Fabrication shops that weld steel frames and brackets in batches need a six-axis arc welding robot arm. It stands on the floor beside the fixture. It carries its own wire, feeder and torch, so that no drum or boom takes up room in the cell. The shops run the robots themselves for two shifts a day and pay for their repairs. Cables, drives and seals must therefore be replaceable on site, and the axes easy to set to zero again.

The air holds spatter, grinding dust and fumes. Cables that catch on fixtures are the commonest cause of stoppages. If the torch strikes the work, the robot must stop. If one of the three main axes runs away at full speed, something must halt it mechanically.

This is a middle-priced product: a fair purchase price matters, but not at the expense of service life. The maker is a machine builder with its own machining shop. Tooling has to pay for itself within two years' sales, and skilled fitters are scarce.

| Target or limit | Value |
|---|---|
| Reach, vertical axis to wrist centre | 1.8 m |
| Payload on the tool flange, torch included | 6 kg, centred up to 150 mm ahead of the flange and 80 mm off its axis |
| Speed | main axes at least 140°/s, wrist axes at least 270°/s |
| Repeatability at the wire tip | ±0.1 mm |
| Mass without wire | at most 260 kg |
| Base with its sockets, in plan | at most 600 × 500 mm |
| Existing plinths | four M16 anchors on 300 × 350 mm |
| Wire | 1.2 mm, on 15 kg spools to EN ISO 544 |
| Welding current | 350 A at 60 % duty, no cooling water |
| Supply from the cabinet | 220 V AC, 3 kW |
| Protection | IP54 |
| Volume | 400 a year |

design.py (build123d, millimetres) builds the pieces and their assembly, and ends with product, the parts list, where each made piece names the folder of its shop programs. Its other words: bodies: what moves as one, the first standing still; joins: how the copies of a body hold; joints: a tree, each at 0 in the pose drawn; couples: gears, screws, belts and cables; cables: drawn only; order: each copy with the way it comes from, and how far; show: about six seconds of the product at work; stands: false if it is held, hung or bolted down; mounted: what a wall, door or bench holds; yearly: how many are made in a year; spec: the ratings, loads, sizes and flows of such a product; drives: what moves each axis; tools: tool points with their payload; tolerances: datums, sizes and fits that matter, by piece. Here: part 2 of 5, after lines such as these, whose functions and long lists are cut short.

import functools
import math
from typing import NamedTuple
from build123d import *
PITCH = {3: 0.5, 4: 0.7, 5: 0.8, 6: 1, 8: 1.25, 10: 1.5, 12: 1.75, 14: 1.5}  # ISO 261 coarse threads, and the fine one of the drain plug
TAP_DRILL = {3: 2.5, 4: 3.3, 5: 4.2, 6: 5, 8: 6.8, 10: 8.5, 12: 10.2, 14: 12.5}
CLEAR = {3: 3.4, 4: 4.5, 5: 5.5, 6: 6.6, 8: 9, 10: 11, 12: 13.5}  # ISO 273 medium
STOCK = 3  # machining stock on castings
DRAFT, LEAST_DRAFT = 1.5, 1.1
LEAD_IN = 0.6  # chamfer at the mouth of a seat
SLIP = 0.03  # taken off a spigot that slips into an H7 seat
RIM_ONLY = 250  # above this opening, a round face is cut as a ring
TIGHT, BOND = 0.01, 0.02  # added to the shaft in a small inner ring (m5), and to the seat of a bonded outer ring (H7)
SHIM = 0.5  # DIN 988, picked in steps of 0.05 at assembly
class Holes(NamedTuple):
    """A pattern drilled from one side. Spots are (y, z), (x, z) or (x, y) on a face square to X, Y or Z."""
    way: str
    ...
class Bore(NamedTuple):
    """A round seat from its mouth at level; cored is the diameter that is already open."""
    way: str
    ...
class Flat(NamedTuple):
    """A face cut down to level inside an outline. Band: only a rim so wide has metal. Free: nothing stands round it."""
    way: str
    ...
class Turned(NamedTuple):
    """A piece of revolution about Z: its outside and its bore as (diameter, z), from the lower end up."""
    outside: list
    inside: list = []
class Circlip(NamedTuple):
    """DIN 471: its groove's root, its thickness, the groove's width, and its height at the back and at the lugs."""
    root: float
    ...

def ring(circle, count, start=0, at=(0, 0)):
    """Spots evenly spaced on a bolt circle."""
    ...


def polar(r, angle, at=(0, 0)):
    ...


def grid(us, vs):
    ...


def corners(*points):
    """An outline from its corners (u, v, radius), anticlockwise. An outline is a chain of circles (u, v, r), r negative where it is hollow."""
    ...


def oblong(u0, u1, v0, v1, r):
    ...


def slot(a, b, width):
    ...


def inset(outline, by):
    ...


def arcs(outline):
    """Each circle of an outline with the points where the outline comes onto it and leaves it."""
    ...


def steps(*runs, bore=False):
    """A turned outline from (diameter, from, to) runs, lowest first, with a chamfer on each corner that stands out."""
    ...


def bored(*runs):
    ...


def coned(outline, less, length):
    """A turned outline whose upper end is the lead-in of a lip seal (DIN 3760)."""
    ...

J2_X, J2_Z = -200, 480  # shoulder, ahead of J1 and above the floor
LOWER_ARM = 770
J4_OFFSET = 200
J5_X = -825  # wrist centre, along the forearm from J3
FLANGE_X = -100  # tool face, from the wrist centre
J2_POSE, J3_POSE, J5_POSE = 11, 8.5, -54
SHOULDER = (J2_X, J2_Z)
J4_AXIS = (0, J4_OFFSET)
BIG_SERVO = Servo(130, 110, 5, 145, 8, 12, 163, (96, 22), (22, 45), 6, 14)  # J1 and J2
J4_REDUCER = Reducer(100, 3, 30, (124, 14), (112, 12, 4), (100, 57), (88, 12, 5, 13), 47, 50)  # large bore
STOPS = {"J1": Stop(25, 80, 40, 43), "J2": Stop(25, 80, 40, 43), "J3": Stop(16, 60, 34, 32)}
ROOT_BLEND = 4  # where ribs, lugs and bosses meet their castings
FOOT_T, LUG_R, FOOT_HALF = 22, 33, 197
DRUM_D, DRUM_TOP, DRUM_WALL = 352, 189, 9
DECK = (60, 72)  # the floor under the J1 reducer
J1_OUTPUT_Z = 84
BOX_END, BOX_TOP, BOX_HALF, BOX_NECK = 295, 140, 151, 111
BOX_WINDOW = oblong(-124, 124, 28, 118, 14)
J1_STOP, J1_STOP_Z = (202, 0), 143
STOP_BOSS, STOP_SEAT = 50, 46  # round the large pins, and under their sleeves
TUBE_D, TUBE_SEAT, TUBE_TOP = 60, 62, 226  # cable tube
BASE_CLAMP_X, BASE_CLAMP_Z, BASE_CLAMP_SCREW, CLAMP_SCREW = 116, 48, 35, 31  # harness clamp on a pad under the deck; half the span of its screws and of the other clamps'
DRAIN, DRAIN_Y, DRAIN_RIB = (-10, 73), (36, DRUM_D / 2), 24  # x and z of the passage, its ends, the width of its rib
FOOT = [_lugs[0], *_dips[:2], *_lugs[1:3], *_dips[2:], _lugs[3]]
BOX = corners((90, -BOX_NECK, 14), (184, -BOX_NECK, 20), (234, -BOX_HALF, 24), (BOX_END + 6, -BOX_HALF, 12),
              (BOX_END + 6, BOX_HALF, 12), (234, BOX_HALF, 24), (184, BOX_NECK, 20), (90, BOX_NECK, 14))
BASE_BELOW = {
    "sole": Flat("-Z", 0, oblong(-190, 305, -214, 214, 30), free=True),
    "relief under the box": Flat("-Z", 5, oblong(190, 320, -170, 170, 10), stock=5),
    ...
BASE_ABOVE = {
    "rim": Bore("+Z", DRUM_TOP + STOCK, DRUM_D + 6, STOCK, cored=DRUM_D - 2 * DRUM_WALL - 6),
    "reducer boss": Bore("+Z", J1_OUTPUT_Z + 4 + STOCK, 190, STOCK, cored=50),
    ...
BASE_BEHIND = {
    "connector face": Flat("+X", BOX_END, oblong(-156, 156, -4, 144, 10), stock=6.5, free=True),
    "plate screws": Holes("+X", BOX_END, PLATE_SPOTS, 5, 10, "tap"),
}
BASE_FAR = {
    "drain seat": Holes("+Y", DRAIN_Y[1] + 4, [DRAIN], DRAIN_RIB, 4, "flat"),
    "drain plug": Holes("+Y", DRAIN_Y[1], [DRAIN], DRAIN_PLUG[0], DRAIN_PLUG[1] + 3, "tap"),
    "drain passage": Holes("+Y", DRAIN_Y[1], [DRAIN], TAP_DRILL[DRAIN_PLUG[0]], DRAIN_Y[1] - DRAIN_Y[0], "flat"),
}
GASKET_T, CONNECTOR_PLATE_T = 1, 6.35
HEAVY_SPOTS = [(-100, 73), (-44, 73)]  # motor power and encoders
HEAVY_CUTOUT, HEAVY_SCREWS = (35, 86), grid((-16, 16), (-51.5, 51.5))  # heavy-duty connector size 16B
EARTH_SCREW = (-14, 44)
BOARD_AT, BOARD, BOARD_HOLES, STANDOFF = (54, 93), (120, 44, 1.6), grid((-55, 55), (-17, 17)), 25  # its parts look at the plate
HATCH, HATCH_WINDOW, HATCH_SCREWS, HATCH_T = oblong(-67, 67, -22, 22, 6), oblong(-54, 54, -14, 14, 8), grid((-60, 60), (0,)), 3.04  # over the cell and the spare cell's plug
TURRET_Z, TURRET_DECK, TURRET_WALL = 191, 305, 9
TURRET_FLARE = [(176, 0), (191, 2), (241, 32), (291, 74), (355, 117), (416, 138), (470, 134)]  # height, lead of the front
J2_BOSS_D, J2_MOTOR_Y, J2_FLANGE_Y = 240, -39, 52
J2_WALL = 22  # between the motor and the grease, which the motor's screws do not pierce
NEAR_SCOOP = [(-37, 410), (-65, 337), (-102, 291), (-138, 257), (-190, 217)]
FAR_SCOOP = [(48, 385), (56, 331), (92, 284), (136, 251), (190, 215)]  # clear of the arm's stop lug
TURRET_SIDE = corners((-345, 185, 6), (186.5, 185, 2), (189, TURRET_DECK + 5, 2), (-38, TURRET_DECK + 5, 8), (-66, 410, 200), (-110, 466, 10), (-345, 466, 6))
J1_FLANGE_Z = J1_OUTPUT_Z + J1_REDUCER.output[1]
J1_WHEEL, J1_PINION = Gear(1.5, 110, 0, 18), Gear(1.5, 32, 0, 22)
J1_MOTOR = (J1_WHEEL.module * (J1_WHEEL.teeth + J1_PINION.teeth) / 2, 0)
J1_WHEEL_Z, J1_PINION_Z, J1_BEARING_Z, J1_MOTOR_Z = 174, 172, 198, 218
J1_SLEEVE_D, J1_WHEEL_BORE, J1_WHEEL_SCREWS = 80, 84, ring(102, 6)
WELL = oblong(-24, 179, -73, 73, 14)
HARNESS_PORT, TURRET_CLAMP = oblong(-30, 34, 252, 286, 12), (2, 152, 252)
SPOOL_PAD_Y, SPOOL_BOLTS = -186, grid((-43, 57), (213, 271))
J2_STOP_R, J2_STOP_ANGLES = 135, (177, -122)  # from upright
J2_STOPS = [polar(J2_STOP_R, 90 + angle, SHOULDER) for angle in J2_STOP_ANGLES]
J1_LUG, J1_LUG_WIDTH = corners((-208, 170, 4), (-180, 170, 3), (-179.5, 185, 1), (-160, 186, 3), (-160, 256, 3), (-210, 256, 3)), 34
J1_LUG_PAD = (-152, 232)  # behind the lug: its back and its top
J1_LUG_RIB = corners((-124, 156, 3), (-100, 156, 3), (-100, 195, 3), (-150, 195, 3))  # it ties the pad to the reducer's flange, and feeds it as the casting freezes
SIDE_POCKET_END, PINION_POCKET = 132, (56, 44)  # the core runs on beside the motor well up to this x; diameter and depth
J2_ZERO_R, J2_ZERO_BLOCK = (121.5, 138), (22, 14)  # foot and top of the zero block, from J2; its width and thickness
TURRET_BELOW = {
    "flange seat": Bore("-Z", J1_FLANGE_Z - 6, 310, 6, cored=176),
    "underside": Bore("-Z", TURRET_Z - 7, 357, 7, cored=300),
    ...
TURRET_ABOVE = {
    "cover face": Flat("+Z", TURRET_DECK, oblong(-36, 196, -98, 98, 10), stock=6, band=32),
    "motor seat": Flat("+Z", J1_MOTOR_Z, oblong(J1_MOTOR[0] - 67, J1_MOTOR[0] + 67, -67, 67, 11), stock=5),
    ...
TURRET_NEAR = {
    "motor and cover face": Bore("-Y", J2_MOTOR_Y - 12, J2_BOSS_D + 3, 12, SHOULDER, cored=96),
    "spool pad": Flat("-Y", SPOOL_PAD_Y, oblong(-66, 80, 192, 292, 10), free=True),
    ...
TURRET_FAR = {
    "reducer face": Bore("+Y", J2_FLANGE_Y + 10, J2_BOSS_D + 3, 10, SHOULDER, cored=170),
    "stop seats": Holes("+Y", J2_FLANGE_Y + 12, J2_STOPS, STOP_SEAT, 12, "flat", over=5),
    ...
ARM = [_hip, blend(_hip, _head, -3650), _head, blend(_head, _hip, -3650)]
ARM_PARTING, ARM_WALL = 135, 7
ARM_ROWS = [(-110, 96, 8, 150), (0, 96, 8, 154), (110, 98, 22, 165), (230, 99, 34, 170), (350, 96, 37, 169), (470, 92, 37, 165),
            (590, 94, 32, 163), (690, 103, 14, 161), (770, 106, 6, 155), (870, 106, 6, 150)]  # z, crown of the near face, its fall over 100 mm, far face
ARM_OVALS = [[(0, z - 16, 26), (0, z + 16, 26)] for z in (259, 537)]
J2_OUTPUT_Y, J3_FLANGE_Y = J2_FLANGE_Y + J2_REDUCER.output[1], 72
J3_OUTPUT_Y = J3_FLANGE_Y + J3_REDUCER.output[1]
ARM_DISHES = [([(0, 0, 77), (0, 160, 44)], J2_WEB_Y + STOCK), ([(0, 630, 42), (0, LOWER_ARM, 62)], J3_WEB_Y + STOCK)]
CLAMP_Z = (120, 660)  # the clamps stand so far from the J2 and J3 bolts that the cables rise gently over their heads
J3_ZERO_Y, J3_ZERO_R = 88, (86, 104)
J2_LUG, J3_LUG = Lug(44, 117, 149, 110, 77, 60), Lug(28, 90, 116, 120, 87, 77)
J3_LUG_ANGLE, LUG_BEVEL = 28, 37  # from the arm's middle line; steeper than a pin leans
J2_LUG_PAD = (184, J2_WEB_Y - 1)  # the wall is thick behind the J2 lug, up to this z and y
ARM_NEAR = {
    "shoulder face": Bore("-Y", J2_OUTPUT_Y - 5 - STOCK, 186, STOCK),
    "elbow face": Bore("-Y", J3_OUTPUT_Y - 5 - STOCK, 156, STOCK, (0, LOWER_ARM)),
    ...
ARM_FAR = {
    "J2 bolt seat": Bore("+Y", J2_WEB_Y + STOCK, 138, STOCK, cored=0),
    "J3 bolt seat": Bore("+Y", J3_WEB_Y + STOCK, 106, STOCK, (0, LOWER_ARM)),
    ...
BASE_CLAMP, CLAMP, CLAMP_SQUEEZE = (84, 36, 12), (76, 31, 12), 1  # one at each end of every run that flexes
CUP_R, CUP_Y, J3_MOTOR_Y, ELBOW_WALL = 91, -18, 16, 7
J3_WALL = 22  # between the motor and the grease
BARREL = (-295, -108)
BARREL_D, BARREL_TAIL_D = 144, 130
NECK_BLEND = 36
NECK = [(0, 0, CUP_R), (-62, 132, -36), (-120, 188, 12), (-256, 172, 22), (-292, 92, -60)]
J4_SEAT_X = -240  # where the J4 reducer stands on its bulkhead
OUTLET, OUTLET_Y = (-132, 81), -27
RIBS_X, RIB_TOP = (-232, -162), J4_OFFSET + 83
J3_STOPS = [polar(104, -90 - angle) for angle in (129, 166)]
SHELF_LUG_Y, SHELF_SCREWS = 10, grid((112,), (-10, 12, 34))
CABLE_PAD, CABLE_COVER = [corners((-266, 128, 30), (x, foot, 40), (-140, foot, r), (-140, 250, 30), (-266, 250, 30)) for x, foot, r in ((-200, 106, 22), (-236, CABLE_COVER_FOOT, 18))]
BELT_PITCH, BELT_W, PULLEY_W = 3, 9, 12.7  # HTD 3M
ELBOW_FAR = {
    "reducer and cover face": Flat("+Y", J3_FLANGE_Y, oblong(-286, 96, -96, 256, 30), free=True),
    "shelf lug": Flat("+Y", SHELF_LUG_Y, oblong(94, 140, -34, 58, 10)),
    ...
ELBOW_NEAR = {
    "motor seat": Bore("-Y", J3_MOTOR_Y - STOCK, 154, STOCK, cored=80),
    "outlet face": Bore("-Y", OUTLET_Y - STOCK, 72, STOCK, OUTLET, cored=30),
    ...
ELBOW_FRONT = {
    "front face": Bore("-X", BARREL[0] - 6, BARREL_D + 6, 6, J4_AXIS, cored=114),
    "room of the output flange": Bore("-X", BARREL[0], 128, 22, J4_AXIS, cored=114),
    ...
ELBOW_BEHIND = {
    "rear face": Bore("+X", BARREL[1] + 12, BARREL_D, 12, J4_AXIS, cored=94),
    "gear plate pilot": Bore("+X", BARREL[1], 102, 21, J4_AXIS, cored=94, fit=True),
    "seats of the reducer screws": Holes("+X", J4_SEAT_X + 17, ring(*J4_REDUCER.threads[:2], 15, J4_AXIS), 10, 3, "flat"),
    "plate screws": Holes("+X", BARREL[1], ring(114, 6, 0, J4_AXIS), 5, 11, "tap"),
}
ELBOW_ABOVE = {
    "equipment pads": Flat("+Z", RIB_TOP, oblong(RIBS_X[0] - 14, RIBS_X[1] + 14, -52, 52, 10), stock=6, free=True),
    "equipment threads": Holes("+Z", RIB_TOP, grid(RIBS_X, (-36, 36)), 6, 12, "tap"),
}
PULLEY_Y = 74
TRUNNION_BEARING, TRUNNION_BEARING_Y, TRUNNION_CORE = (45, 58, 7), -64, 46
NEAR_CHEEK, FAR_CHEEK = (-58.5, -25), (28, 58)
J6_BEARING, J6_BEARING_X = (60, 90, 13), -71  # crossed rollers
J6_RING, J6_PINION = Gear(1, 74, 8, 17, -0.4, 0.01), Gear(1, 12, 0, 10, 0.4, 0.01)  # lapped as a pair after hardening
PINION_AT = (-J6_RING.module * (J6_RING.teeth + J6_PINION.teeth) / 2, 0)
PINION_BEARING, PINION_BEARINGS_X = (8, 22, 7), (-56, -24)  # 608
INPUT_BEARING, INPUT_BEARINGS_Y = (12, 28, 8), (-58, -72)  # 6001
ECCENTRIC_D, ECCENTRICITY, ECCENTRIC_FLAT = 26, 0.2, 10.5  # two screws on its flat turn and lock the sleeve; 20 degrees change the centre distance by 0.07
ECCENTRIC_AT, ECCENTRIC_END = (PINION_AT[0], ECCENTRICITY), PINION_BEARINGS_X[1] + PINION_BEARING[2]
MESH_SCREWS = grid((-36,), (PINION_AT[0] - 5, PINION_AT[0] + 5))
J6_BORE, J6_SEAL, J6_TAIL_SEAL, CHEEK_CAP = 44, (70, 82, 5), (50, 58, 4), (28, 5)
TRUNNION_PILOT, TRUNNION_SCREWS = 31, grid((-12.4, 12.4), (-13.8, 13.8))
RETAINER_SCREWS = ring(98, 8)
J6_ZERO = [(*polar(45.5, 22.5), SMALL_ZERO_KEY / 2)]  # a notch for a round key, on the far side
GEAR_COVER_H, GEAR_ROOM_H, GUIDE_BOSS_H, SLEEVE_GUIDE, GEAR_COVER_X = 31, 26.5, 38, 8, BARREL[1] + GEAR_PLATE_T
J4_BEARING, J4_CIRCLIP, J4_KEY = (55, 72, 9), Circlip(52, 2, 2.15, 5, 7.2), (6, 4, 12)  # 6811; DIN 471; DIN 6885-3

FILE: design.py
CONNECTOR_HOLES = {
    "connector screws": Holes("+Z", CONNECTOR_PLATE_T, [(y + u, z + v) for y, z in HEAVY_SPOTS for u, v in HEAVY_SCREWS], 4, CONNECTOR_PLATE_T, "tap through"),
    "earth screw": Holes("+Z", CONNECTOR_PLATE_T, [EARTH_SCREW], 5, CONNECTOR_PLATE_T, "tap through"),
    "hatch screws": Holes("+Z", CONNECTOR_PLATE_T, [(BOARD_AT[0] + u, BOARD_AT[1] + v) for u, v in HATCH_SCREWS], 4, CONNECTOR_PLATE_T, "tap through"),
    "standoffs": Holes("+Z", CONNECTOR_PLATE_T, [(BOARD_AT[0] + u, BOARD_AT[1] + v) for u, v in BOARD_HOLES], 4.2, CONNECTOR_PLATE_T),
}
CLAMP_HOLES = {"screws": Holes("+Y", CLAMP[1], grid((-CLAMP_SCREW, CLAMP_SCREW), (CLAMP[2] / 2,)), CLEAR[5], CLAMP[1])}
BASE_CLAMP_HOLES = {"screws": Holes("+Y", BASE_CLAMP[1], grid((-BASE_CLAMP_SCREW, BASE_CLAMP_SCREW), (BASE_CLAMP[2] / 2,)), CLEAR[5], BASE_CLAMP[1])}
RISER_H, RISER_Z, RISER_LEDGE = 38, (-22, CLAMP[2] / 2), (26, -5)  # the riser's block: height, ends from its screws; the ledge under their heads: height, wall
CLAMP_RISER, RISER_SLOPE = (33, -11), 20  # y and z of the clamp's seat on it, which slopes to aim the cables out past the folded arm's flank
RISER_SEAT = Pos(0, *CLAMP_RISER) * Rot(RISER_SLOPE, 0, 0)
RISER_FOOT = {
    "ledge": Flat("+Y", RISER_LEDGE[0], oblong(-50, 50, RISER_LEDGE[1], RISER_LEDGE[1] + 21, 10), stock=RISER_H - RISER_LEDGE[0]),
    "screws": Holes("+Y", RISER_LEDGE[0], grid((-CLAMP_SCREW, CLAMP_SCREW), (0,)), CLEAR[5], RISER_LEDGE[0]),
}
RISER_TOP = {"clamp screws": Holes("+Y", 0, RISER_FOOT["screws"].spots, 5, 15.5, "tap")}  # square to the seat

# ---------------------------------------------------------------- Turned pieces, inside ones

TUBE_BORE, TUBE_FLANGE = 53.3, (90, 5)  # its flange: diameter, thickness
TUBE_FOOT = TUBE_SEAT - TUBE_FLANGE[1]
CABLE_TUBE = Turned(coned(steps((TUBE_FLANGE[0], 0, TUBE_FLANGE[1]), (TUBE_D - SLIP, TUBE_FLANGE[1], TUBE_TOP - TUBE_FOOT)), 4, 6), bored((TUBE_BORE, 0, TUBE_TOP - TUBE_FOOT)))
TUBE_O_RING, TUBE_GROOVE = (TUBE_D - 3.2, 2), (14, 2.65)  # the groove's start and width
CABLE_TUBE_HOLES = {"screws": Holes("-Z", 0, BASE_BELOW["tube screws"].spots, CLEAR[5], TUBE_FLANGE[1])}
BELL_R, BELL_H, BELL_SPIGOTS, BELL_SINK = 8, 10, (6, 24), 5.5  # the acetal mouths that shut the liner in: the lower one is screwed on with the tube, the upper one pressed in
LINER_D, LINER_BORE, LINER_PLAY = 53, 49, 0.4  # acetal tube, and the end play for its growth when warm
LINER_L = TUBE_TOP - TUBE_FOOT - sum(BELL_SPIGOTS) - LINER_PLAY
LOWER_BELL, UPPER_BELL = [Turned(steps((d, 0, BELL_H), (TUBE_BORE + fit, BELL_H, BELL_H + spigot)), [(LINER_BORE, 0, BELL_R), *bored((LINER_BORE, 0, BELL_H + spigot))[2:]])
                          for d, fit, spigot in zip((TUBE_FLANGE[0], 70), (-0.1, 0.1), BELL_SPIGOTS)]
LOWER_BELL_HOLES = {"screws": Holes("-Z", 0, BASE_BELOW["tube screws"].spots, CLEAR[5], BELL_H, sink=(9.5, BELL_SINK))}


def tip_d(gear):
    return gear.module * (gear.teeth + 2 + 2 * gear.shift)


J1_WHEEL_BLANK = Turned(steps((tip_d(J1_WHEEL), 0, J1_WHEEL.high)), bored((J1_WHEEL_BORE, 0, J1_WHEEL.high)))
J1_WHEEL_HOLES = {"screws": Holes("+Z", J1_WHEEL.high, J1_WHEEL_SCREWS, CLEAR[6], J1_WHEEL.high, sink=(11, 7))}
J1_PINION_BLANK = Turned(steps((tip_d(J1_PINION), 0, J1_PINION.high), (43, J1_PINION.high, 36)), bored((BIG_SERVO.shaft[0], 0, 36)))
J1_PINION_HOLES = {"set screw": Holes("+X", 21.5, [(0, 29)], 6, 12, "tap through")}
KEY_RISE = {6: 2.5, 5: 2}  # DIN 6885: how far a key stands above its shaft
J4_SHAFT_X, J4_BEARING_X, J4_PULLEY_X = J4_SEAT_X - 2, GEAR_COVER_X - 11, GEAR_COVER_X + 6
J4_HUB, J4_MOTOR_HUB = (60.5, J4_BEARING_X + J4_BEARING[2] - J4_PULLEY_X, 0), (26, PULLEY_W, PULLEY_W + 6)  # the pulleys' hubs: diameter, from, to
J4_GROOVE_Z, J4_KEY_Z, J4_SHAFT_L = J4_PULLEY_X + PULLEY_W - J4_SHAFT_X + 0.1, J4_PULLEY_X + 3 - J4_SHAFT_X, 170
J4_SHAFT = Turned(steps((56 - SLIP, 0, 2), (74, 2, 7), (59, 7, J4_BEARING_X - J4_SHAFT_X), (J4_BEARING[0] - 0.01, J4_BEARING_X - J4_SHAFT_X, J4_SHAFT_L)), bored((J4_REDUCER.bore, 0, J4_SHAFT_L)))
J4_SHAFT_HOLES = {"flange screws": Holes("-Z", 2, ring(66, 6), CLEAR[3], 5)}
J4_SHAFT_KEYWAY = {"keyway": Flat("+X", J4_BEARING[0] / 2 - 2.5, [(0, J4_KEY_Z + v * (J4_KEY[2] - J4_KEY[0]) / 2, J4_KEY[0] / 2) for v in (-1, 1)], stock=2.5)}
TRUNNION_Y = NEAR_CHEEK[0] + 3
TRUNNION_L, TRUNNION_SCREW_Z = TRUNNION_Y - INPUT_BEARINGS_Y[1] + INPUT_BEARING[2], 9.5
_land = (TRUNNION_Y - INPUT_BEARINGS_Y[0] + INPUT_BEARING[2], TRUNNION_Y - INPUT_BEARINGS_Y[1])
TRUNNION = Turned(steps((TRUNNION_PILOT - SLIP, 0, 3), (TRUNNION_BEARING[0] - 0.01, 3, 15.8), (48, 15.8, TRUNNION_L)),  # liquid gasket closes its face
                  bored((INPUT_BEARING[1] + BOND, 0, _land[0]), (24, *_land), (INPUT_BEARING[1] + BOND, _land[1], TRUNNION_L)))
TRUNNION_HOLES = {"screws": Holes("+Z", TRUNNION_L, TRUNNION_SCREWS, CLEAR[3], TRUNNION_L - 3, sink=(6, TRUNNION_L - TRUNNION_SCREW_Z))}
PULLEY_BORE, PULLEY_FLAT, PULLEY_SEAT = 8, 3.5, 10  # a D bore and its depth
J6_FLATS, J6_FLATS_L, J6_FLATS_PLAY = 9, 4, 0.1  # the two flats in the large pulley
PULLEY_GAP = 0.5  # the shaft ends short of that pulley's floor, so the end screw's 4 kN clamp the hub on the inner ring: friction holds 4.2 N m of the 3.5 at peak, and the flats' play stays shut
INPUT_SHAFT_Y, BEVEL_PIN_D, BEVEL_PINS, BEVEL_BORES = -57, 2.5, (25.2, 13.5), (7, PINION_BEARING[0])  # the pins from the apex of the cones
INPUT_SHAFT_L, INPUT_COLLAR = INPUT_SHAFT_Y + PULLEY_Y + PULLEY_SEAT - PULLEY_GAP, INPUT_SHAFT_Y - INPUT_BEARINGS_Y[1] - SHIM
BEVEL_HUBS = ([(15.5, PINION_AT[0] - INPUT_BEARINGS_Y[0] - SHIM), (INPUT_BEARING[0] + TIGHT, PINION_AT[0] - INPUT_SHAFT_Y + INPUT_COLLAR - 1)],  # the inner bearing sits on the pinion's hub
              [(16, -ECCENTRIC_END - SHIM)])  # diameter, end from the apex
INPUT_SHAFT = Turned([*steps((BEVEL_BORES[0] - 0.01, 0, INPUT_COLLAR))[:2], (BEVEL_BORES[0] - 0.01, INPUT_COLLAR - 1), (15, INPUT_COLLAR - 1), (15, INPUT_COLLAR),
                      (INPUT_BEARING[0] + TIGHT, INPUT_COLLAR), *steps((INPUT_BEARING[0] + TIGHT, INPUT_COLLAR, INPUT_SHAFT_L))[2:]])
INPUT_SHAFT_END = {"pulley screw": Holes("+Z", INPUT_SHAFT_L, [(0, 0)], 4, 9, "tap")}
INPUT_SHAFT_SIDES = {
    **{f"{way} pulley flat": Flat(way, side * (J6_FLATS - J6_FLATS_PLAY) / 2, oblong(-9, 9, INPUT_SHAFT_L + PULLEY_GAP - J6_FLATS_L - 0.5, INPUT_SHAFT_L + 6, 3.5), stock=1.6) for way, side in (("+X", 1), ("-X", -1))},
    "pin hole": Holes("+X", BEVEL_BORES[0] / 2, [(0, BEVEL_PINS[0] + INPUT_SHAFT_Y - PINION_AT[0])], BEVEL_PIN_D, BEVEL_BORES[0]),
}
PINION_X = -68
PINION_SHAFT = Turned(steps((tip_d(J6_PINION), 0, J6_PINION.high), (10.2, J6_PINION.high, PINION_BEARINGS_X[0] - PINION_X), (PINION_BEARING[0] + TIGHT, PINION_BEARINGS_X[0] - PINION_X, 60)))
PINION_SHAFT_HOLES = {"pin hole": Holes("+X", 4, [(0, -BEVEL_PINS[1] - PINION_X)], BEVEL_PIN_D, 8.2, over=0.2)}
ECCENTRIC_L, MESH_SCREW_Z = ECCENTRIC_END - PINION_BEARINGS_X[0], MESH_SCREWS[0][0] - PINION_BEARINGS_X[0]
ECCENTRIC = Turned(steps((ECCENTRIC_D - 0.02, 0, ECCENTRIC_L)), [(16, 0), (16, ECCENTRIC_L)])
ECCENTRIC_SEATS = {f"{way} bearing seat": Bore(way, level, PINION_BEARING[1] + BOND, PINION_BEARING[2], (0, -ECCENTRICITY), cored=16, fit=True) for way, level in (("-Z", 0), ("+Z", ECCENTRIC_L))}
ECCENTRIC_SIDE = {"flat": Flat("+Y", ECCENTRIC_FLAT, oblong(-16, 16, MESH_SCREW_Z - 5, MESH_SCREW_Z + 5, 4.9), stock=2.5)}
SPACER_L = PINION_BEARINGS_X[1] - PINION_BEARINGS_X[0] - PINION_BEARING[2]
PINION_SPACER = Turned(steps((11.4, 0, SPACER_L)), bored((8.2, 0, SPACER_L)))
RING_GEAR_X = J6_BEARING_X - 4
RING_GEAR = Turned(coned(steps((J6_BEARING[0] - 0.01, 0, 4), (68, 4, J6_RING.low), (tip_d(J6_RING), J6_RING.low, J6_RING.high), (J6_TAIL_SEAL[0], J6_RING.high, 26.5)), 3.6, 4), bored((J6_BORE, 0, 26.5)))
RING_GEAR_HOLES = {"flange screws": Holes("-Z", 0, ring(52.5, 6, 30), 3, 6.5, "tap")}
TOOL_FLANGE = Turned(steps((J6_SEAL[0] - SLIP, 0, 16), (J6_BEARING[0] - 0.01, 16, 24.8)), bored((J6_BORE, 0, 24.8)))
TOOL_SCREWS, TOOL_DOWEL = ring(60, 6), polar(30, 14)
DOWEL, DOWEL_DEPTH = (4, 12), 7  # ISO 2338, pressed so deep into the flange and the collision sensor
TOOL_FLANGE_HOLES = {
    "gear screws": Holes("-Z", 0, RING_GEAR_HOLES["flange screws"].spots, CLEAR[3], 24.8, sink=(6, 5)),
    "tool threads": Holes("-Z", 0, TOOL_SCREWS, 4, 9.5, "tap"),
    "tool dowel": Holes("-Z", 0, [TOOL_DOWEL], DOWEL[0], DOWEL_DEPTH, "ream"),
}
RETAINER = Turned(steps((J6_BEARING[1] - SLIP, 0, 2.1), (108, 2.1, 9), (90, 9, 13)), bored((79, 0, 8), (J6_SEAL[1], 8, 13)))  # it clamps the outer ring; sealant fills the 0.1 under its rim
RETAINER_HOLES = {"screws": Holes("+Z", 9, RETAINER_SCREWS, CLEAR[3], 7), "J6 zero notch": Flat("+Z", 9, J6_ZERO, stock=4)}
OUTLET_CAP = Turned(steps((62, 0, 4), (40, 4, 11)), bored((20, 0, 11)))  # it stays on the four motor leads, whose flat plugs pass the hole behind it
OUTLET_CAP_HOLES = {"screws": Holes("+Z", 4, ring(51, 6), CLEAR[4], 4)}

# ---------------------------------------------------------------- Torch

INSULATOR_X, SENSOR_X, HOLDER_X, NECK_X = FLANGE_X + 2, -112, -150, -154
SENSOR_SCREWS, HOLDER_SCREWS, HOLDER_DOWEL = ring(79, 4, 45), ring(58, 4, 45), (30, 0)
INSULATOR_D, SENSOR_DOWEL = 88, (0, 33)  # flange and sensor each have a dowel and a screw ring of their own, so no metal bridges the insulator
INSULATOR = Turned(steps((INSULATOR_D - SLIP, 0, 14)), bored((J6_SEAL[0] + 2 * SLIP, 0, 2), (J6_BORE, 2, 14)))
INSULATOR_HOLES = {
    "flange screws": Holes("+Z", 14, TOOL_SCREWS, CLEAR[4], 12, sink=(8, 7)),
    "sensor dowel": Holes("+Z", 14, [SENSOR_DOWEL], DOWEL[0] + SLIP, DOWEL[1] - DOWEL_DEPTH + 0.5, "ream"),
    "flange dowel": Holes("-Z", 2, [(TOOL_DOWEL[0], -TOOL_DOWEL[1])], DOWEL[0] + SLIP, DOWEL[1] - DOWEL_DEPTH + 0.5, "ream", over=2),
    "J6 zero notch": Flat("-Z", 6, J6_ZERO, stock=6),
    "sensor screws": Holes("+Z", 14, SENSOR_SCREWS, 4, 14, "tap through"),
}
TORCH_HOLDER = Turned([(50 - SLIP - 1, -3), (50 - SLIP, -2.5), (50 - SLIP, 0), (77, 0), (78, 0.5), (78, 6), (46, 44), (46, 69), (44, 70), (25, 70), (25, 76), (21, 78), (21, 81.5), (20, 82)],
                      bored((30, -3, 18), (16, 18, 82)))
HOLDER_FLATS, NECK_SCREW, NECK_SCREW_SEAT = 38, (-12, 60), 14  # the pinch screw: y and z; its head and its nut bear so far from the slit
SLIT, SLIT_Z, SLIT_SAW, SLIT_END = 1.2, 44, 63, (-38, 52)  # width; level of the cross slit that frees the jaws; the saw, and y and z of its middle where it stops
NECK_KEY, NECK_KEY_Z = 4, 80  # a stud on the neck's outer tube clocks it in a notch of the holder's nose
HOLDER_HOLES = {"screws": Holes("+Z", 42, HOLDER_SCREWS, CLEAR[4], 42, sink=(8, 20))}
HOLDER_BACK = {"dowel": Holes("-Z", 0, [HOLDER_DOWEL], DOWEL[0] + SLIP, 6, "ream")}
HOLDER_NEAR = {
    "flat": Flat("-X", -HOLDER_FLATS / 2, oblong(-30, 30, 36, 76, 6), stock=8),
    "pinch screw": Holes("-X", -HOLDER_FLATS / 2, [NECK_SCREW], CLEAR[5], HOLDER_FLATS / 2 + NECK_SCREW_SEAT, sink=(9.5, HOLDER_FLATS / 2 - NECK_SCREW_SEAT)),
}
HOLDER_FAR = {
    "flat": Flat("+X", HOLDER_FLATS / 2, oblong(-30, 30, 36, 76, 6), stock=8),
    "slot for the nut": Flat("+X", NECK_SCREW_SEAT, slot((NECK_SCREW[0] + 1, NECK_SCREW[1]), (NECK_SCREW[0] - 12, NECK_SCREW[1]), 8.2), stock=HOLDER_FLATS / 2 - NECK_SCREW_SEAT),
    "notch for the neck's stud": Flat("+X", 7, slot((0, NECK_KEY_Z), (0, NECK_KEY_Z + 6), NECK_KEY + 0.05), stock=4),
}
# The neck and its wear parts are those of an air-cooled robot torch for 350 A at 60 percent duty; they screw together.
NECK_D, NECK_RUNS, NECK_BEND, NECK_R = 15.9, (171, 53), 26, 60
NECK_LAYERS = {"tube": (NECK_D, 13.6, 18), "insulation": (13.6, 12.4, 14), "conductor": (12.4, 7.5, 0), "liner": (4, 1.8, -14)}  # outside, inside, start; the gas flows round the liner
CABLE_SOCKET = (26, 28)  # the torch cable's end, clamped on the conductor half its length deep

NOZZLE_Z, NOZZLE_THREAD, SEAT_THREAD_L = 3, (16, 1), 14
HOLDER_THREAD, HOLDER_THREAD_L, TIP_Z, TIP_THREAD_L, GAS_PORT_Z, DIFFUSER_L = (10, 1), 10, 50, 8, 22, 30
NOZZLE_SEAT = Turned(steps((21, -24, NOZZLE_Z), (NOZZLE_THREAD[0], NOZZLE_Z, 15)), [(16.4, -24), (16.4, -SEAT_THREAD_L), (NOZZLE_THREAD[0], -SEAT_THREAD_L), (NOZZLE_THREAD[0], 0), (13.6, 0), (13.6, 15)])
NOZZLE = Turned([(18.4, 0), (19, 0.3), (19, 55), (17, 70)], [(16.6, 0), (NOZZLE_THREAD[0], 0.3), (NOZZLE_THREAD[0], 44), (14, 52), (14, 70)])
GAS_DIFFUSER = Turned(steps((13.5, 0, DIFFUSER_L)), [(11.1, 0), (11.1, DIFFUSER_L)])  # the ceramic between the live tip holder and the nozzle
TIP_HOLDER = Turned([(9.4, -HOLDER_THREAD_L), (HOLDER_THREAD[0], 0.3 - HOLDER_THREAD_L), (HOLDER_THREAD[0], 0), (11, 0), (11, DIFFUSER_L), (12, DIFFUSER_L), (12, DIFFUSER_L + 3), (9, DIFFUSER_L + 9), (9, TIP_Z)],
                    [(7.5, -HOLDER_THREAD_L), (7.5, GAS_PORT_Z + 3), (4.1, GAS_PORT_Z + 8), (4.1, TIP_Z - TIP_THREAD_L), (6, TIP_Z - TIP_THREAD_L), (6, TIP_Z)])  # its cone leads the liner up to the tip

# ---------------------------------------------------------------- Spool stand (leaning back about the spindle)

SPINDLE_AT, STAND_LEAN, STAND_T = (78, 444), 19, 15.88
STAND_Y, STAND_TOP = SPOOL_PAD_Y - STAND_T, 193
SPOOL_D, SPOOL_W, SPOOL_BORE, SPOOL_PIN = 286, 100, 50.5, (44.5, 0)  # EN ISO 544: bore 50.5 to 53, drive hole 10 to 11 at 44.5 +-0.5


def on_stand(x, z):
    """A spot of the turret, on the leaning upright."""
    return polar(math.dist((x, z), SPINDLE_AT), math.degrees(math.atan2(z - SPINDLE_AT[1], x - SPINDLE_AT[0])) + STAND_LEAN)


UPRIGHT = corners((*on_stand(-82, 197), 2), (*on_stand(73, 197), 2), (73, STAND_TOP, 2), (-66, STAND_TOP, 2))
GUARD_SCREWS, GUIDE_SCREWS = grid((-40, 50), (-100, 100)), grid((-42, 6, 54), (-STAND_T / 2,))
UPRIGHT_FACE = {
    "turret bolts": Holes("-Y", -STAND_T, [on_stand(*spot) for spot in SPOOL_BOLTS], CLEAR[10], STAND_T, sink=(18, 10.5)),
    "spindle pilot": Bore("-Y", -STAND_T, 20, 6, fit=True),
    "spindle bolt": Holes("-Y", -STAND_T + 6, [(0, 0)], CLEAR[10], STAND_T - 6),
    "guard screws": Holes("-Y", -STAND_T, GUARD_SCREWS, 5, STAND_T, "tap through"),
}
UPRIGHT_TOP = {"guide screws": Holes("+Z", STAND_TOP, GUIDE_SCREWS, 6, 13, "tap")}
GUIDE_ARM, CONDUIT_AT = corners((-66, -62, 4), (10, -94, 20), (200, -94, 4), (200, 0, 4), (-66, 0, 4)), (142, -70)
GUIDE_HOLES = {"screws": Holes("+Z", STAND_T, GUIDE_SCREWS, CLEAR[6], STAND_T, sink=(11, 6.5)), "conduit fitting": Holes("+Z", STAND_T, [CONDUIT_AT], 16.5, STAND_T)}
GUARD_R, GUARD_T, GUARD_BACK_T, GUARD_W, GUARD_ARC = 155, 2, 3, 127, (78, 341)
SPINDLE_D, SPINDLE_L = 20, 104
SPINDLE = Turned(steps((20 - SLIP, -5.5, 0), (40, 0, 6), (SPINDLE_D - 0.1, 6, SPINDLE_L)))
SPINDLE_HOLES = {"bolt": Holes("-Z", -5.5, [(0, 0)], 10, 19, "tap"), "brake screw": Holes("+Z", SPINDLE_L, [(0, 0)], 10, 22, "tap")}
SPINDLE_FLAT = 8  # keeps the drag washers, and so the brake screw, from turning with the spool
SPINDLE_SIDE = {"flat": Flat("+X", SPINDLE_FLAT, oblong(-16, 16, 6, SPINDLE_L + 8, 6), stock=SPINDLE_D / 2 - SPINDLE_FLAT)}
HUB_Z, HUB_THREAD, HUB_BORE, HUB_L = 8, (48, 3), 38, 124
SPOOL_HUB = Turned(steps((110, 0, 6), (SPOOL_BORE - 0.5, 6, 100), (HUB_THREAD[0], 100, HUB_L)), bored((SPINDLE_D + 0.1, 0, 80), (HUB_BORE, 80, HUB_L)))
HUB_HOLES, DRIVE_PIN = {"drive pin": Holes("-Z", 0, [SPOOL_PIN], CLEAR[5], 6)}, (5, 8, 20)  # the pin: thread, diameter, length
NUT_FLATS, NUT_H = 60, 16
BRAKE_WASHER = (11, 34, 3)  # DIN 440, under the self-locking screw that sets the drag: 4 each way give 41 to 82 N
BRAKE_SPRING = (34, 2.8, 4, 37, 25)  # outside, wire, coils, free and fitted length
DRAG_WASHER = (SPINDLE_D, 37, 2)
SPOOL_Z, DRAG_Z = HUB_Z + 6, (HUB_Z - DRAG_WASHER[2], HUB_Z + 80)
SPRING_Z = DRAG_Z[1] + DRAG_WASHER[2]
HUB_CIRCLIP, HUB_GROOVE_Z = Circlip(19, 1.2, 1.3, 2.6, 4), SPRING_Z + 0.5  # inside the spring; it keeps the hub on however the drag is set

# ---------------------------------------------------------------- Where the links stand

FLOOR = Location()
AT_J2 = Pos(J2_X, 0, J2_Z) * Rot(0, J2_POSE, 0)
AT_J3 = AT_J2 * Pos(0, 0, LOWER_ARM) * Rot(0, J3_POSE, 0)
AT_J4 = AT_J3 * Pos(0, 0, J4_OFFSET)
AT_J5 = AT_J4 * Pos(J5_X, 0, 0) * Rot(0, J5_POSE, 0)
NECK_END = Pos(-NECK_RUNS[0], 0, -NECK_R) * Rot(0, -NECK_BEND, 0) * Pos(-NECK_RUNS[1], 0, NECK_R) * Rot(0, -90, 0)  # from the neck's rear end
AT_NECK = AT_J5 * Pos(NECK_X, 0, 0)
AT_NECK_END = AT_NECK * NECK_END
AT_STAND = Pos(SPINDLE_AT[0], SPOOL_PAD_Y, SPINDLE_AT[1]) * Rot(0, STAND_LEAN, 0)

# ---------------------------------------------------------------- Features

AXES = {"X": Vector(1, 0, 0), "Y": Vector(0, 1, 0), "Z": Vector(0, 0, 1)}
ADD, CUT, KEEP = Mode.ADD, Mode.SUBTRACT, Mode.INTERSECT


def towards(way):
    return AXES[way[1]] * int(way[0] + "1")


def point(axis, level, spot=(0, 0)):
    u, v = spot[:2]
    return {"X": Vector(level, u, v), "Y": Vector(u, level, v), "Z": Vector(u, v, level)}[axis]


def seat(way, level, spot=(0, 0), turn=0):
    """The place of a piece whose own Z points that way."""
    return Plane(point(way[1], level, spot), AXES["Y" if way[1] == "X" else "X"], towards(way)).location * Rot(0, 0, turn)


def sketch(axis, level, outline):
    """The face inside an outline of arcs and tangents."""
    if len(outline) == 1:
        return Face(Wire.make_circle(outline[0][2], Plane(point(axis, level, outline[0]), z_dir=AXES[axis])))
    spans, edges = arcs(outline), []
    for (_, *on), (_, onward, _, _) in zip(spans, spans[1:] + spans[:1]):
        if math.dist(on[0], on[2]) > 1e-5:
            edges.append(Edge.make_three_point_arc(*(point(axis, level, p) for p in on)))
        if math.dist(on[2], onward) > 1e-5:
            edges.append(Edge.make_line(point(axis, level, on[2]), point(axis, level, onward)))
    return Face(Wire(edges))


def slab(axis, outline, start, end, mode=ADD):
    extrude(sketch(axis, start, outline), abs(end - start), AXES[axis] * math.copysign(1, end - start), mode=mode)


def disc(axis, d, start, end, at=(0, 0), mode=ADD):
    slab(axis, [(*at[:2], d / 2)], start, end, mode)


def drafted(axis, outline, parting, *ends, draft=DRAFT, edge=0):
    """A body that narrows from its outline at the parting toward each end, where its edge is rounded."""
    with BuildPart() as body:
        for end in ends:
            face, way = sketch(axis, parting, outline), AXES[axis] * math.copysign(1, end - parting)
            extrude(face if face.normal_at().dot(way) > 0 else -face, abs(end - parting), taper=draft)
        if edge:
            fillet([e for e in body.edges() if any(all(abs((e @ t).dot(AXES[axis]) - end) < 1e-3 for t in (0, 0.5, 1)) for end in ends)], edge)
    return body.part


def spun(axis, profile, at=(0, 0), mode=ADD):
    """Revolves a closed profile of (diameter, level) or (diameter, level, radius of that corner) about an axis through at."""
    spots = [point(axis, p[1], (at[0], at[1] + p[0] / 2) if axis == "X" else (at[0] + p[0] / 2, at[1])) for p in profile]
    face = Face(Wire.make_polygon(spots))
    for spot, p in zip(spots, profile):
        if len(p) > 2:
            face = face.fillet_2d(p[2], [face.vertices().sort_by_distance(spot)[0]])
    revolve(face, Axis(point(axis, 0, at), AXES[axis]), mode=mode)


def turned(shape):
    ends = [(0, shape.outside[0][1]), (0, shape.outside[-1][1])]
    spun("Z", shape.outside + (shape.inside or ends)[::-1])


def hole_profile(holes):
    """Half the section of one hole, as (diameter, depth)."""
    top, d = -holes.over - 0.01, holes.d
    mouth = [(holes.sink[0], top), (holes.sink[0], holes.sink[1]), (d, holes.sink[1])] if holes.sink else [(d, top)]
    end = holes.depth + 0.01 * ("through" in holes.kind)
    if holes.kind == "tap":
        return [(0, top), *mouth, (d, end), (TAP_DRILL[d], end), (TAP_DRILL[d], end + 2 * PITCH[d]), (0, end + 2 * PITCH[d] + 0.18 * TAP_DRILL[d])]
    return [(0, top), *mouth, (d, end), (0, end)]


def machine(*sides):
    """Cuts the faces, seats and holes of each side."""
    for feature in [feature for side in sides for feature in side.values()]:
        axis, out = feature.way[1], int(feature.way[0] + "1")
        if isinstance(feature, Flat):
            slab(axis, feature.outline, feature.level, feature.level + out * (feature.stock + 0.5), CUT)
        elif isinstance(feature, Bore):
            top, floor, d = feature.level + out * 0.01, feature.level - out * feature.depth, feature.d
            mouth = [(d + 2 * LEAD_IN + 0.02, top), (d, feature.level - out * LEAD_IN)] if feature.fit else [(d, top)]
            hollow = feature.cored if feature.cored > RIM_ONLY else 0
            spun(axis, [(hollow, top), *mouth, (d, floor), (hollow, floor)], feature.at, CUT)
        else:
            drill = Solid.revolve(Face(Wire.make_polygon([(d / 2, 0, -depth) for d, depth in hole_profile(feature)])), 360, Axis.Z)
            with Locations(*[seat(feature.way, feature.level, spot) for spot in feature.spots]):
                add(drill, mode=CUT)


# ---------------------------------------------------------------- Castings
# Each has a body, which its pattern follows, and rooms, which its cores fill; the rooms run out into the core prints.


@functools.cache
def base_body():
    inner = DRUM_D - 2 * DRUM_WALL
    with BuildPart() as body:
        add(drafted("Z", FOOT, -STOCK, FOOT_T, edge=3))
        spun("Z", [(0, 10), (DRUM_D + 14, 10), (DRUM_D + 13, FOOT_T - 1), (DRUM_D + 6.4, FOOT_T + 3, 5), (DRUM_D, DRUM_TOP + STOCK), (0, DRUM_TOP + STOCK)])
        add(drafted("Z", BOX, -STOCK, BOX_TOP, draft=LEAST_DRAFT, edge=7))
        fillet([e for e in body.edges(Select.NEW) if e.center().Z > FOOT_T + 8], 6)
        add(drafted("Z", [(J1_STOP[0] - 30, 0, 20), (*J1_STOP, 22)], BOX_TOP - 2, J1_STOP_Z + STOCK, draft=3))
        spun("Z", [(0, J1_OUTPUT_Z + 4 + STOCK), (182, J1_OUTPUT_Z + 4 + STOCK), (188, DECK[1], 8), (inner - 5, DECK[1], 10), (inner, DRUM_TOP + 9), (0, DRUM_TOP + 9)], mode=CUT)
        add(drafted("Z", oblong(DRAIN[0] - DRAIN_RIB / 2, DRAIN[0] + DRAIN_RIB / 2, 80, DRUM_D / 2 - 3, 6), DECK[1] - 2, DRAIN[1] + DRAIN_RIB / 2 + 1, edge=4))
    return body.part


@functools.cache
def base_rooms():
    inner = DRUM_D - 2 * DRUM_WALL
    with BuildPart() as box:
        add(drafted("Z", corners((100, -102, 8), (187, -102, 28), (237, -142, 16), (BOX_END - 14, -142, 8), (BOX_END - 14, 142, 8), (237, 142, 16), (187, 102, 28), (100, 102, 8)),
                    14, BOX_TOP - 8, draft=LEAST_DRAFT, edge=4))
        disc("Z", DRUM_D, DECK[0] - 2, BOX_TOP, mode=CUT)
        add(drafted("Z", slot((J1_STOP[0] - 30, 0), J1_STOP, STOP_BOSS), BOX_TOP, J1_STOP_Z - STOPS["J1"].depth - 11), mode=CUT)
        slab("X", BOX_WINDOW, BOX_END - 20, BOX_END + 12)
    with BuildPart() as rooms:
        spun("Z", [(0, -28), (inner - 6, -28), (inner, -STOCK), (inner - 3, DECK[0], 10), (54, DECK[0]), (52, J1_OUTPUT_Z + 8), (48, J1_OUTPUT_Z + 34), (0, J1_OUTPUT_Z + 34)])
        add(box.part)
        add(drafted("Z", slot((BASE_CLAMP_X, -BASE_CLAMP_SCREW), (BASE_CLAMP_X, BASE_CLAMP_SCREW), 18), DECK[0] + 2, BASE_CLAMP_Z - STOCK, draft=4), mode=CUT)
    return rooms.part


def make_base():
    with BuildPart() as base:
        add(base_body())
        add(base_rooms(), mode=CUT)
        machine(BASE_BELOW, BASE_ABOVE, BASE_BEHIND, BASE_FAR)
    return base.part


def turret_flank(wall):
    """The skirt that flares forward from the drum to the shoulder, scooped on both sides."""
    with BuildPart() as flank:
        for z, lead in TURRET_FLARE:
            with BuildSketch(Plane.XY.offset(z)):
                with Locations((-lead / 2 + wall * 0.1, 0)):
                    Ellipse(DRUM_D / 2 + 0.2 + lead / 2 - wall * 1.1, DRUM_D / 2 - wall, rotation=0)
        loft()
        with BuildSketch(Plane.YZ):
            with BuildLine():
                near = Spline([(y + wall * 0.9 * (y > -110) + wall * 0.6 * (y <= -110), z - wall * 0.8 * (y < -50)) for y, z in NEAR_SCOOP], tangents=[(0, -1), (-1, -0.7)])
                far = Spline([(y - wall * 0.9 * (y < 110) - wall * 0.6 * (y >= 110), z - wall * 0.8 * (y > 60)) for y, z in FAR_SCOOP], tangents=[(0, -1), (1, -0.7)])
                Polyline(near @ 0, ((near @ 0).X, 500), ((far @ 0).X, 500), far @ 0)
                Polyline(near @ 1, ((near @ 1).X, 150), ((far @ 1).X, 150), far @ 1)
            make_face()
        extrude(amount=400, both=True, mode=KEEP)
    return flank.part


def stop_web(angle, width):
    """The boss of a J2 stop pin, tied to the reducer's ring."""
    return slot(polar(J2_STOP_R - 40, 90 + angle, SHOULDER), polar(J2_STOP_R, 90 + angle, SHOULDER), width)


@functools.cache
def turret_body():
    with BuildPart() as body:
        add(turret_flank(0))
        fillet([e for e in body.edges() if abs((e @ 0).Z - (e @ 1).Z) > 5 and (e @ 0.5).Y < -5], 5)  # the crease of the near scoop
        add(drafted("Z", oblong(-10, 190, -87, 87, 26), TURRET_DECK + 14, 176, draft=1.2))
        add(drafted("Y", TURRET_SIDE, 0, -200, 200, draft=LEAST_DRAFT), mode=KEEP)
        add(drafted("Y", [(*SHOULDER, J2_BOSS_D / 2 + 0.7)], 0, J2_MOTOR_Y - STOCK, J2_FLANGE_Y + STOCK, draft=1, edge=6))
        spun("Z", [(0, J1_FLANGE_Z - 6), (252, J1_FLANGE_Z - 6), (252, J1_FLANGE_Z + 29, 4), (208, J1_FLANGE_Z + 37, 5), (208, TURRET_Z), (0, TURRET_Z)])
        add(drafted("Y", oblong(-360, 220, J1_FLANGE_Z - 5.5, 630, 3), 0, -200, 200, draft=LEAST_DRAFT), mode=KEEP)
        spun("Z", [(0, J1_FLANGE_Z + 22), (72, J1_FLANGE_Z + 25, 8), (74, TURRET_Z - 1), (0, TURRET_Z - 1)], J1_MOTOR)
        add(Pos(0, 0, J1_FLANGE_Z + 20) * Solid.make_cylinder(124, TURRET_Z - J1_FLANGE_Z - 20) & drafted("Y", oblong(68, 130, J1_FLANGE_Z, TURRET_DECK, 3), 0, -80, 80))  # the neck is thick under the motor, and feeds its floor
        for outline in (J1_LUG, J1_LUG_RIB):
            add(drafted("Y", outline, 0, -J1_LUG_WIDTH / 2, J1_LUG_WIDTH / 2, draft=3, edge=2))
        for x in {x for x, z in SPOOL_BOLTS}:
            add(drafted("Y", [(x, SPOOL_BOLTS[0][1], 17), (x, SPOOL_BOLTS[-1][1], 17)], -90, SPOOL_PAD_Y - STOCK))
            fillet(body.edges(Select.NEW), ROOT_BLEND)
        add(drafted("Y", oblong(-34, 40, TURRET_DECK - 23, TURRET_DECK + 4.5, 3), 50, 95, draft=LEAST_DRAFT))  # ledge under the cover's far corner, and lintel of the harness port
        add(drafted("Y", oblong(TURRET_CLAMP[0] - 42, TURRET_CLAMP[0] + 42, TURRET_CLAMP[2] - 22, TURRET_CLAMP[2] + 4.5, 3), 110, TURRET_CLAMP[1] + 10))
        for angle, spot in zip(J2_STOP_ANGLES, J2_STOPS):
            add(drafted("Y", stop_web(angle, STOP_BOSS + 1), 0, -20, J2_FLANGE_Y - 1))
            add(drafted("Y", [(*spot, STOP_SEAT / 2 - 1)], J2_FLANGE_Y - 6, J2_FLANGE_Y + STOCK + 1))
        add(drafted("Y", oblong(J2_X - J2_ZERO_BLOCK[0] / 2 - 1, J2_X + J2_ZERO_BLOCK[0] / 2 + 1, J2_Z + 108, J2_Z + J2_ZERO_R[1] + 1, 3), 0, -5, J2_FLANGE_Y + STOCK, draft=LEAST_DRAFT))
    return body.part


@functools.cache
def turret_rooms():
    with BuildPart() as hollow:
        add(turret_flank(TURRET_WALL))
        slab("Y", corners((-340, TURRET_Z + 8, 5), (SIDE_POCKET_END, TURRET_Z + 8, 5), (SIDE_POCKET_END, TURRET_DECK - 14, 5), (-46, TURRET_DECK - 14, 12), (-78, 405, 60), (-120, 440, 5), (-340, 440, 5)), -200, 200, KEEP)
        spun("Z", [(0, TURRET_Z), (212, TURRET_Z), (204, J1_BEARING_Z + 10, 5), (150, J1_BEARING_Z + 10), (134, J1_MOTOR_Z + 2), (0, J1_MOTOR_Z + 2)], mode=CUT)
        slab("Z", oblong(30, 200, -78, 78, 10), TURRET_Z, J1_MOTOR_Z + 2, CUT)
        slab("Z", oblong(60, 200, -73 - TURRET_WALL, 73 + TURRET_WALL, 4), TURRET_Z, TURRET_DECK, CUT)  # walls of the motor well
        behind_face, before_face = J2_MOTOR_Y + TURRET_WALL + 1, J2_FLANGE_Y - TURRET_WALL - 1  # a full wall stays behind both milled faces
        spun("Y", [(0, -70), (J2_BOSS_D + 70, -70), (J2_BOSS_D + 14, behind_face), (202, behind_face), (202, 14), (228, 24), (228, before_face), (J2_BOSS_D + 14, before_face), (J2_BOSS_D + 70, 80), (0, 80)], SHOULDER, CUT)
        add(drafted("X", oblong(-J1_LUG_WIDTH, J1_LUG_WIDTH, TURRET_Z, J1_LUG_PAD[1], 14), -230, J1_LUG_PAD[0], edge=10), mode=CUT)
        add(drafted("Y", corners((-170, TURRET_Z, 3), (-84, TURRET_Z, 3), (-84, 204, 3), (-170, 228, 3)), 0, -J1_LUG_WIDTH / 2, J1_LUG_WIDTH / 2, draft=3, edge=2), mode=CUT)  # back of the lug's rib
        slab("X", oblong(108, 140, TURRET_CLAMP[2] - 12, TURRET_CLAMP[2] + 24, 6), TURRET_CLAMP[0] - 36, TURRET_CLAMP[0] + 36, CUT)  # blunt sill of the harness port
        for angle in J2_STOP_ANGLES:
            add(drafted("Y", stop_web(angle, STOP_BOSS - 4), J2_FLANGE_Y - STOPS["J2"].depth - 11, 80, draft=-9), mode=CUT)
        for x in {x for x, z in SPOOL_BOLTS}:
            slab("Y", [(x, SPOOL_BOLTS[0][1], 14), (x, SPOOL_BOLTS[-1][1], 14)], -200, -156, CUT)
    with BuildPart() as rooms:
        add(hollow.part)
        slab("Z", WELL, J1_MOTOR_Z + 2, TURRET_DECK - 20)
        add(drafted("Y", corners((-24, 280, 3), (179, 280, 3), (179, 340, 3), (-24, 340, 3)), 0, -80, 80, draft=LEAST_DRAFT) & drafted("Z", WELL, 270, 345, draft=0.1))
        add(drafted("Y", HARNESS_PORT, 50, 200))
        for x, z in SPOOL_BOLTS[2:]:  # the ribs of the spool pad are hollow behind their threads
            add(drafted("Y", slot((x, z - 40), (x, z), 18), -90, SPOOL_PAD_Y + 28, edge=4))
        spun("Z", [(0, J1_FLANGE_Z - 34), (174, J1_FLANGE_Z - 30), (186, J1_FLANGE_Z), (186, J1_BEARING_Z, 6), (122, J1_BEARING_Z), (118, J1_BEARING_Z - STOCK),
                   (73, J1_BEARING_Z - STOCK), (73, J1_MOTOR_Z + 10), (0, J1_MOTOR_Z + 10)])
        pocket, floor = PINION_POCKET[0] - 2 * STOCK, J1_MOTOR_Z - 6 - PINION_POCKET[1] + STOCK
        spun("Z", [(0, floor), (pocket - 2, floor, 4), (pocket, J1_MOTOR_Z + 10), (0, J1_MOTOR_Z + 10)], J1_MOTOR)
        spun("Y", [(0, -72), (98, -72), (102, J2_MOTOR_Y + J2_WALL), (176, J2_MOTOR_Y + J2_WALL, 8), (179, J2_FLANGE_Y), (174, 86), (0, 86)], SHOULDER)
    return rooms.part


def make_turret():
    with BuildPart() as turret:
        add(turret_body())
        add(turret_rooms(), mode=CUT)
        machine(TURRET_BELOW, TURRET_ABOVE, TURRET_NEAR, TURRET_FAR)
    return turret.part


def arm_bow(wall):
    """The lower arm's thickness: a crowned near face and a gently crowned far one, bowing outward between the joints."""
    with BuildPart() as bow:
        for z, near, fall, far in ARM_ROWS:
            with BuildSketch(Plane.XY.offset(z)):
                with BuildLine():
                    front = ThreePointArc((-104, near + wall + fall), (0, near + wall), (104, near + wall + fall))
                    back = ThreePointArc((-104, far - wall - 5), (0, far - wall), (104, far - wall - 5))
                    Line(front @ 0, back @ 0)
                    Line(front @ 1, back @ 1)
                make_face()
        loft()
    return bow.part


def wedge_lug(lug):
    """A stop lug that stands along Z from its joint's axis."""
    half, nose = lug.width / 2, lug.width / 2 - 1 - (lug.flank_end - lug.tip) * math.tan(math.radians(LUG_BEVEL))
    with BuildPart() as wedge:
        add(drafted("Y", oblong(-half, half, lug.inner, lug.outer, 5), lug.root, lug.tip - 1, draft=2))
        slab("Z", corners((-nose, lug.tip, 2), (nose, lug.tip, 2), (half + 2, lug.flank_end + 4, 1), (half + 2, lug.root + 2, 1), (-half - 2, lug.root + 2, 1), (-half - 2, lug.flank_end + 4, 1)), 0, lug.outer + 5, KEEP)
    return wedge.part


@functools.cache
def lower_arm_body():
    with BuildPart() as body:
        add(arm_bow(0))
        add(drafted("Y", ARM, ARM_PARTING, 80, 180), mode=KEEP)
        fillet([e for e in body.edges() if min((e @ t).Y for t in (0, 0.5, 1)) > ARM_PARTING + 5], 8)
        fillet([e for e in body.edges() if max((e @ t).Y for t in (0, 0.5, 1)) < ARM_PARTING - 5], 3)
        add(drafted("Y", [(0, 0, 90)], 125, J2_OUTPUT_Y - 5 - STOCK))
        add(drafted("Y", [(0, LOWER_ARM, 75)], 125, J3_OUTPUT_Y - 5 - STOCK))
        add([wedge_lug(J2_LUG), *[Pos(0, 0, LOWER_ARM) * Rot(0, 180 + side * J3_LUG_ANGLE, 0) * wedge_lug(J3_LUG) for side in (-1, 1)]])
        fillet(body.edges(Select.NEW), ROOT_BLEND)
        add(drafted("Y", oblong(-11, 11, LOWER_ARM - J3_ZERO_R[1], LOWER_ARM - J3_ZERO_R[0], 3), 110, J3_ZERO_Y, edge=1.2))  # zero block of J3
    return body.part


@functools.cache
def lower_arm_rooms():
    with BuildPart() as rooms:
        add(arm_bow(ARM_WALL))
        slab("Y", inset(ARM, ARM_WALL + 0.5), 80, 180, KEEP)
        slab("Y", oblong(-110, 110, CLAMP_Z[0] + 16, CLAMP_Z[1] - 16, 5), 80, 180, KEEP)
        slab("X", corners((80, CLAMP_Z[0], 2), (J2_LUG_PAD[1], CLAMP_Z[0], 2), (J2_LUG_PAD[1], J2_LUG_PAD[0] - 20, 30), (90, J2_LUG_PAD[0] + 30, 2), (80, J2_LUG_PAD[0] + 30, 2)), -110, 110, CUT)
        for outline, floor in ARM_DISHES:
            add(drafted("Y", outline, 150, floor, 195))
        for oval in ARM_OVALS:
            add(drafted("Y", oval, 118, 66))
    return rooms.part


def make_lower_arm():
    with BuildPart() as arm:
        add(lower_arm_body())
        add(lower_arm_rooms(), mode=CUT)
        machine(ARM_NEAR, ARM_FAR)
    return arm.part


@functools.cache
def elbow_body():
    front, back = BARREL
    with BuildPart() as body:
        disc("X", BARREL_TAIL_D, front - 100, back + 100, J4_AXIS)
        add(drafted("Y", NECK, 0, CUP_Y, -CUP_Y, draft=1, edge=6.5))
        fillet(body.edges(Select.NEW), NECK_BLEND)
        add(drafted("Y", inset(NECK[:2], -0.4) + [(back - 3, 290, 8), (front + 5, 290, 8), (front + 5, -90, 8)], 0, -90, 90, draft=LEAST_DRAFT), mode=KEEP)
        add(drafted("Y", NECK, 0, J3_FLANGE_Y + STOCK, draft=1))
        spun("X", [(0, front - 5.5), (BARREL_D, front - 2.5), (BARREL_D, front + 44, 120), (BARREL_TAIL_D - 6, front + 100), (0, front + 100)], J4_AXIS)
        for x in RIBS_X:
            rib = drafted("Z", [(x, -37, 9), (x + 0.5, 0, 10), (x, 37, 9), (x - 0.5, 0, 10)], J4_OFFSET + 40, RIB_TOP + 6, draft=2)
            add(rib & drafted("Y", oblong(x - 20, x + 20, J4_OFFSET, RIB_TOP + STOCK + 1, 3), 0, -50, 50))
            fillet(body.edges(Select.NEW), ROOT_BLEND)
        add(drafted("Y", inset(CABLE_PAD, -1.5), 0, J3_FLANGE_Y + STOCK, draft=1))
        add(drafted("Y", inset(CABLE_PAD, -1.5), 0, -14, draft=52))
        add(drafted("Y", [(*OUTLET, 34)], 0, OUTLET_Y - STOCK, draft=3))
        fillet(body.edges(Select.NEW), ROOT_BLEND)
        add(drafted("Y", oblong(60, 128, -26, 50, 12), 0, -10, SHELF_LUG_Y + STOCK))
        add(drafted("Y", oblong(J3_STOPS[1][0] - 19, J3_STOPS[1][0] + 19, 62, J3_STOPS[1][1] + 14, 17), 0, -2, J3_FLANGE_Y + STOCK))
    return body.part

@functools.cache
def elbow_rooms():
    front, back = BARREL
    with BuildPart() as hollow:
        slab("Y", corners((-122, 28, 8), (-98, 46, 8), (-106, 76, 12), (-112, 150, 6), (-236, 150, 6), (-228, 132, 20)), CUP_Y + ELBOW_WALL, J3_FLANGE_Y - ELBOW_WALL)
        add(drafted("Y", inset(CABLE_PAD, 13), 20, J3_FLANGE_Y + 30, draft=1))
        disc("X", BARREL_TAIL_D + 2, front, back, J4_AXIS, CUT)
        disc("X", BARREL_D - 8, front, J4_SEAT_X + 10, J4_AXIS, CUT)
        for spot in ELBOW_FAR["clamp screws"].spots:
            disc("Y", 14, J3_FLANGE_Y - 16, J3_FLANGE_Y, spot, CUT)
        add(drafted("Y", [(*OUTLET, 19)], 0, -52))
    with BuildPart() as rooms:
        add(hollow.part)
        spun("X", [(0, front - 34), (112, front - 30), (118, front), (115, J4_SEAT_X - 4 - STOCK, 3), (71, J4_SEAT_X - 4 - STOCK), (71, J4_SEAT_X + 16), (114, J4_SEAT_X + 16, 5),
                   (114, back - 28, 6), (97, back - 16), (97, back), (92, back + 30), (0, back + 33)], J4_AXIS)
        add(drafted("Y", [(0, 0, CUP_R - 8)], CUP_Y, J3_MOTOR_Y - STOCK, CUP_Y - 30, edge=3))
        spun("Y", [(0, -6), (82, -6), (85, J3_MOTOR_Y + J3_WALL), (124, J3_MOTOR_Y + J3_WALL, 3), (127, J3_FLANGE_Y), (123, 102), (0, 102)])
    return rooms.part


def make_elbow_housing():
    with BuildPart() as elbow:
        add(elbow_body())
        add(elbow_rooms(), mode=CUT)
        machine(ELBOW_FAR, ELBOW_NEAR, ELBOW_FRONT, ELBOW_BEHIND, ELBOW_ABOVE)
    return elbow.part
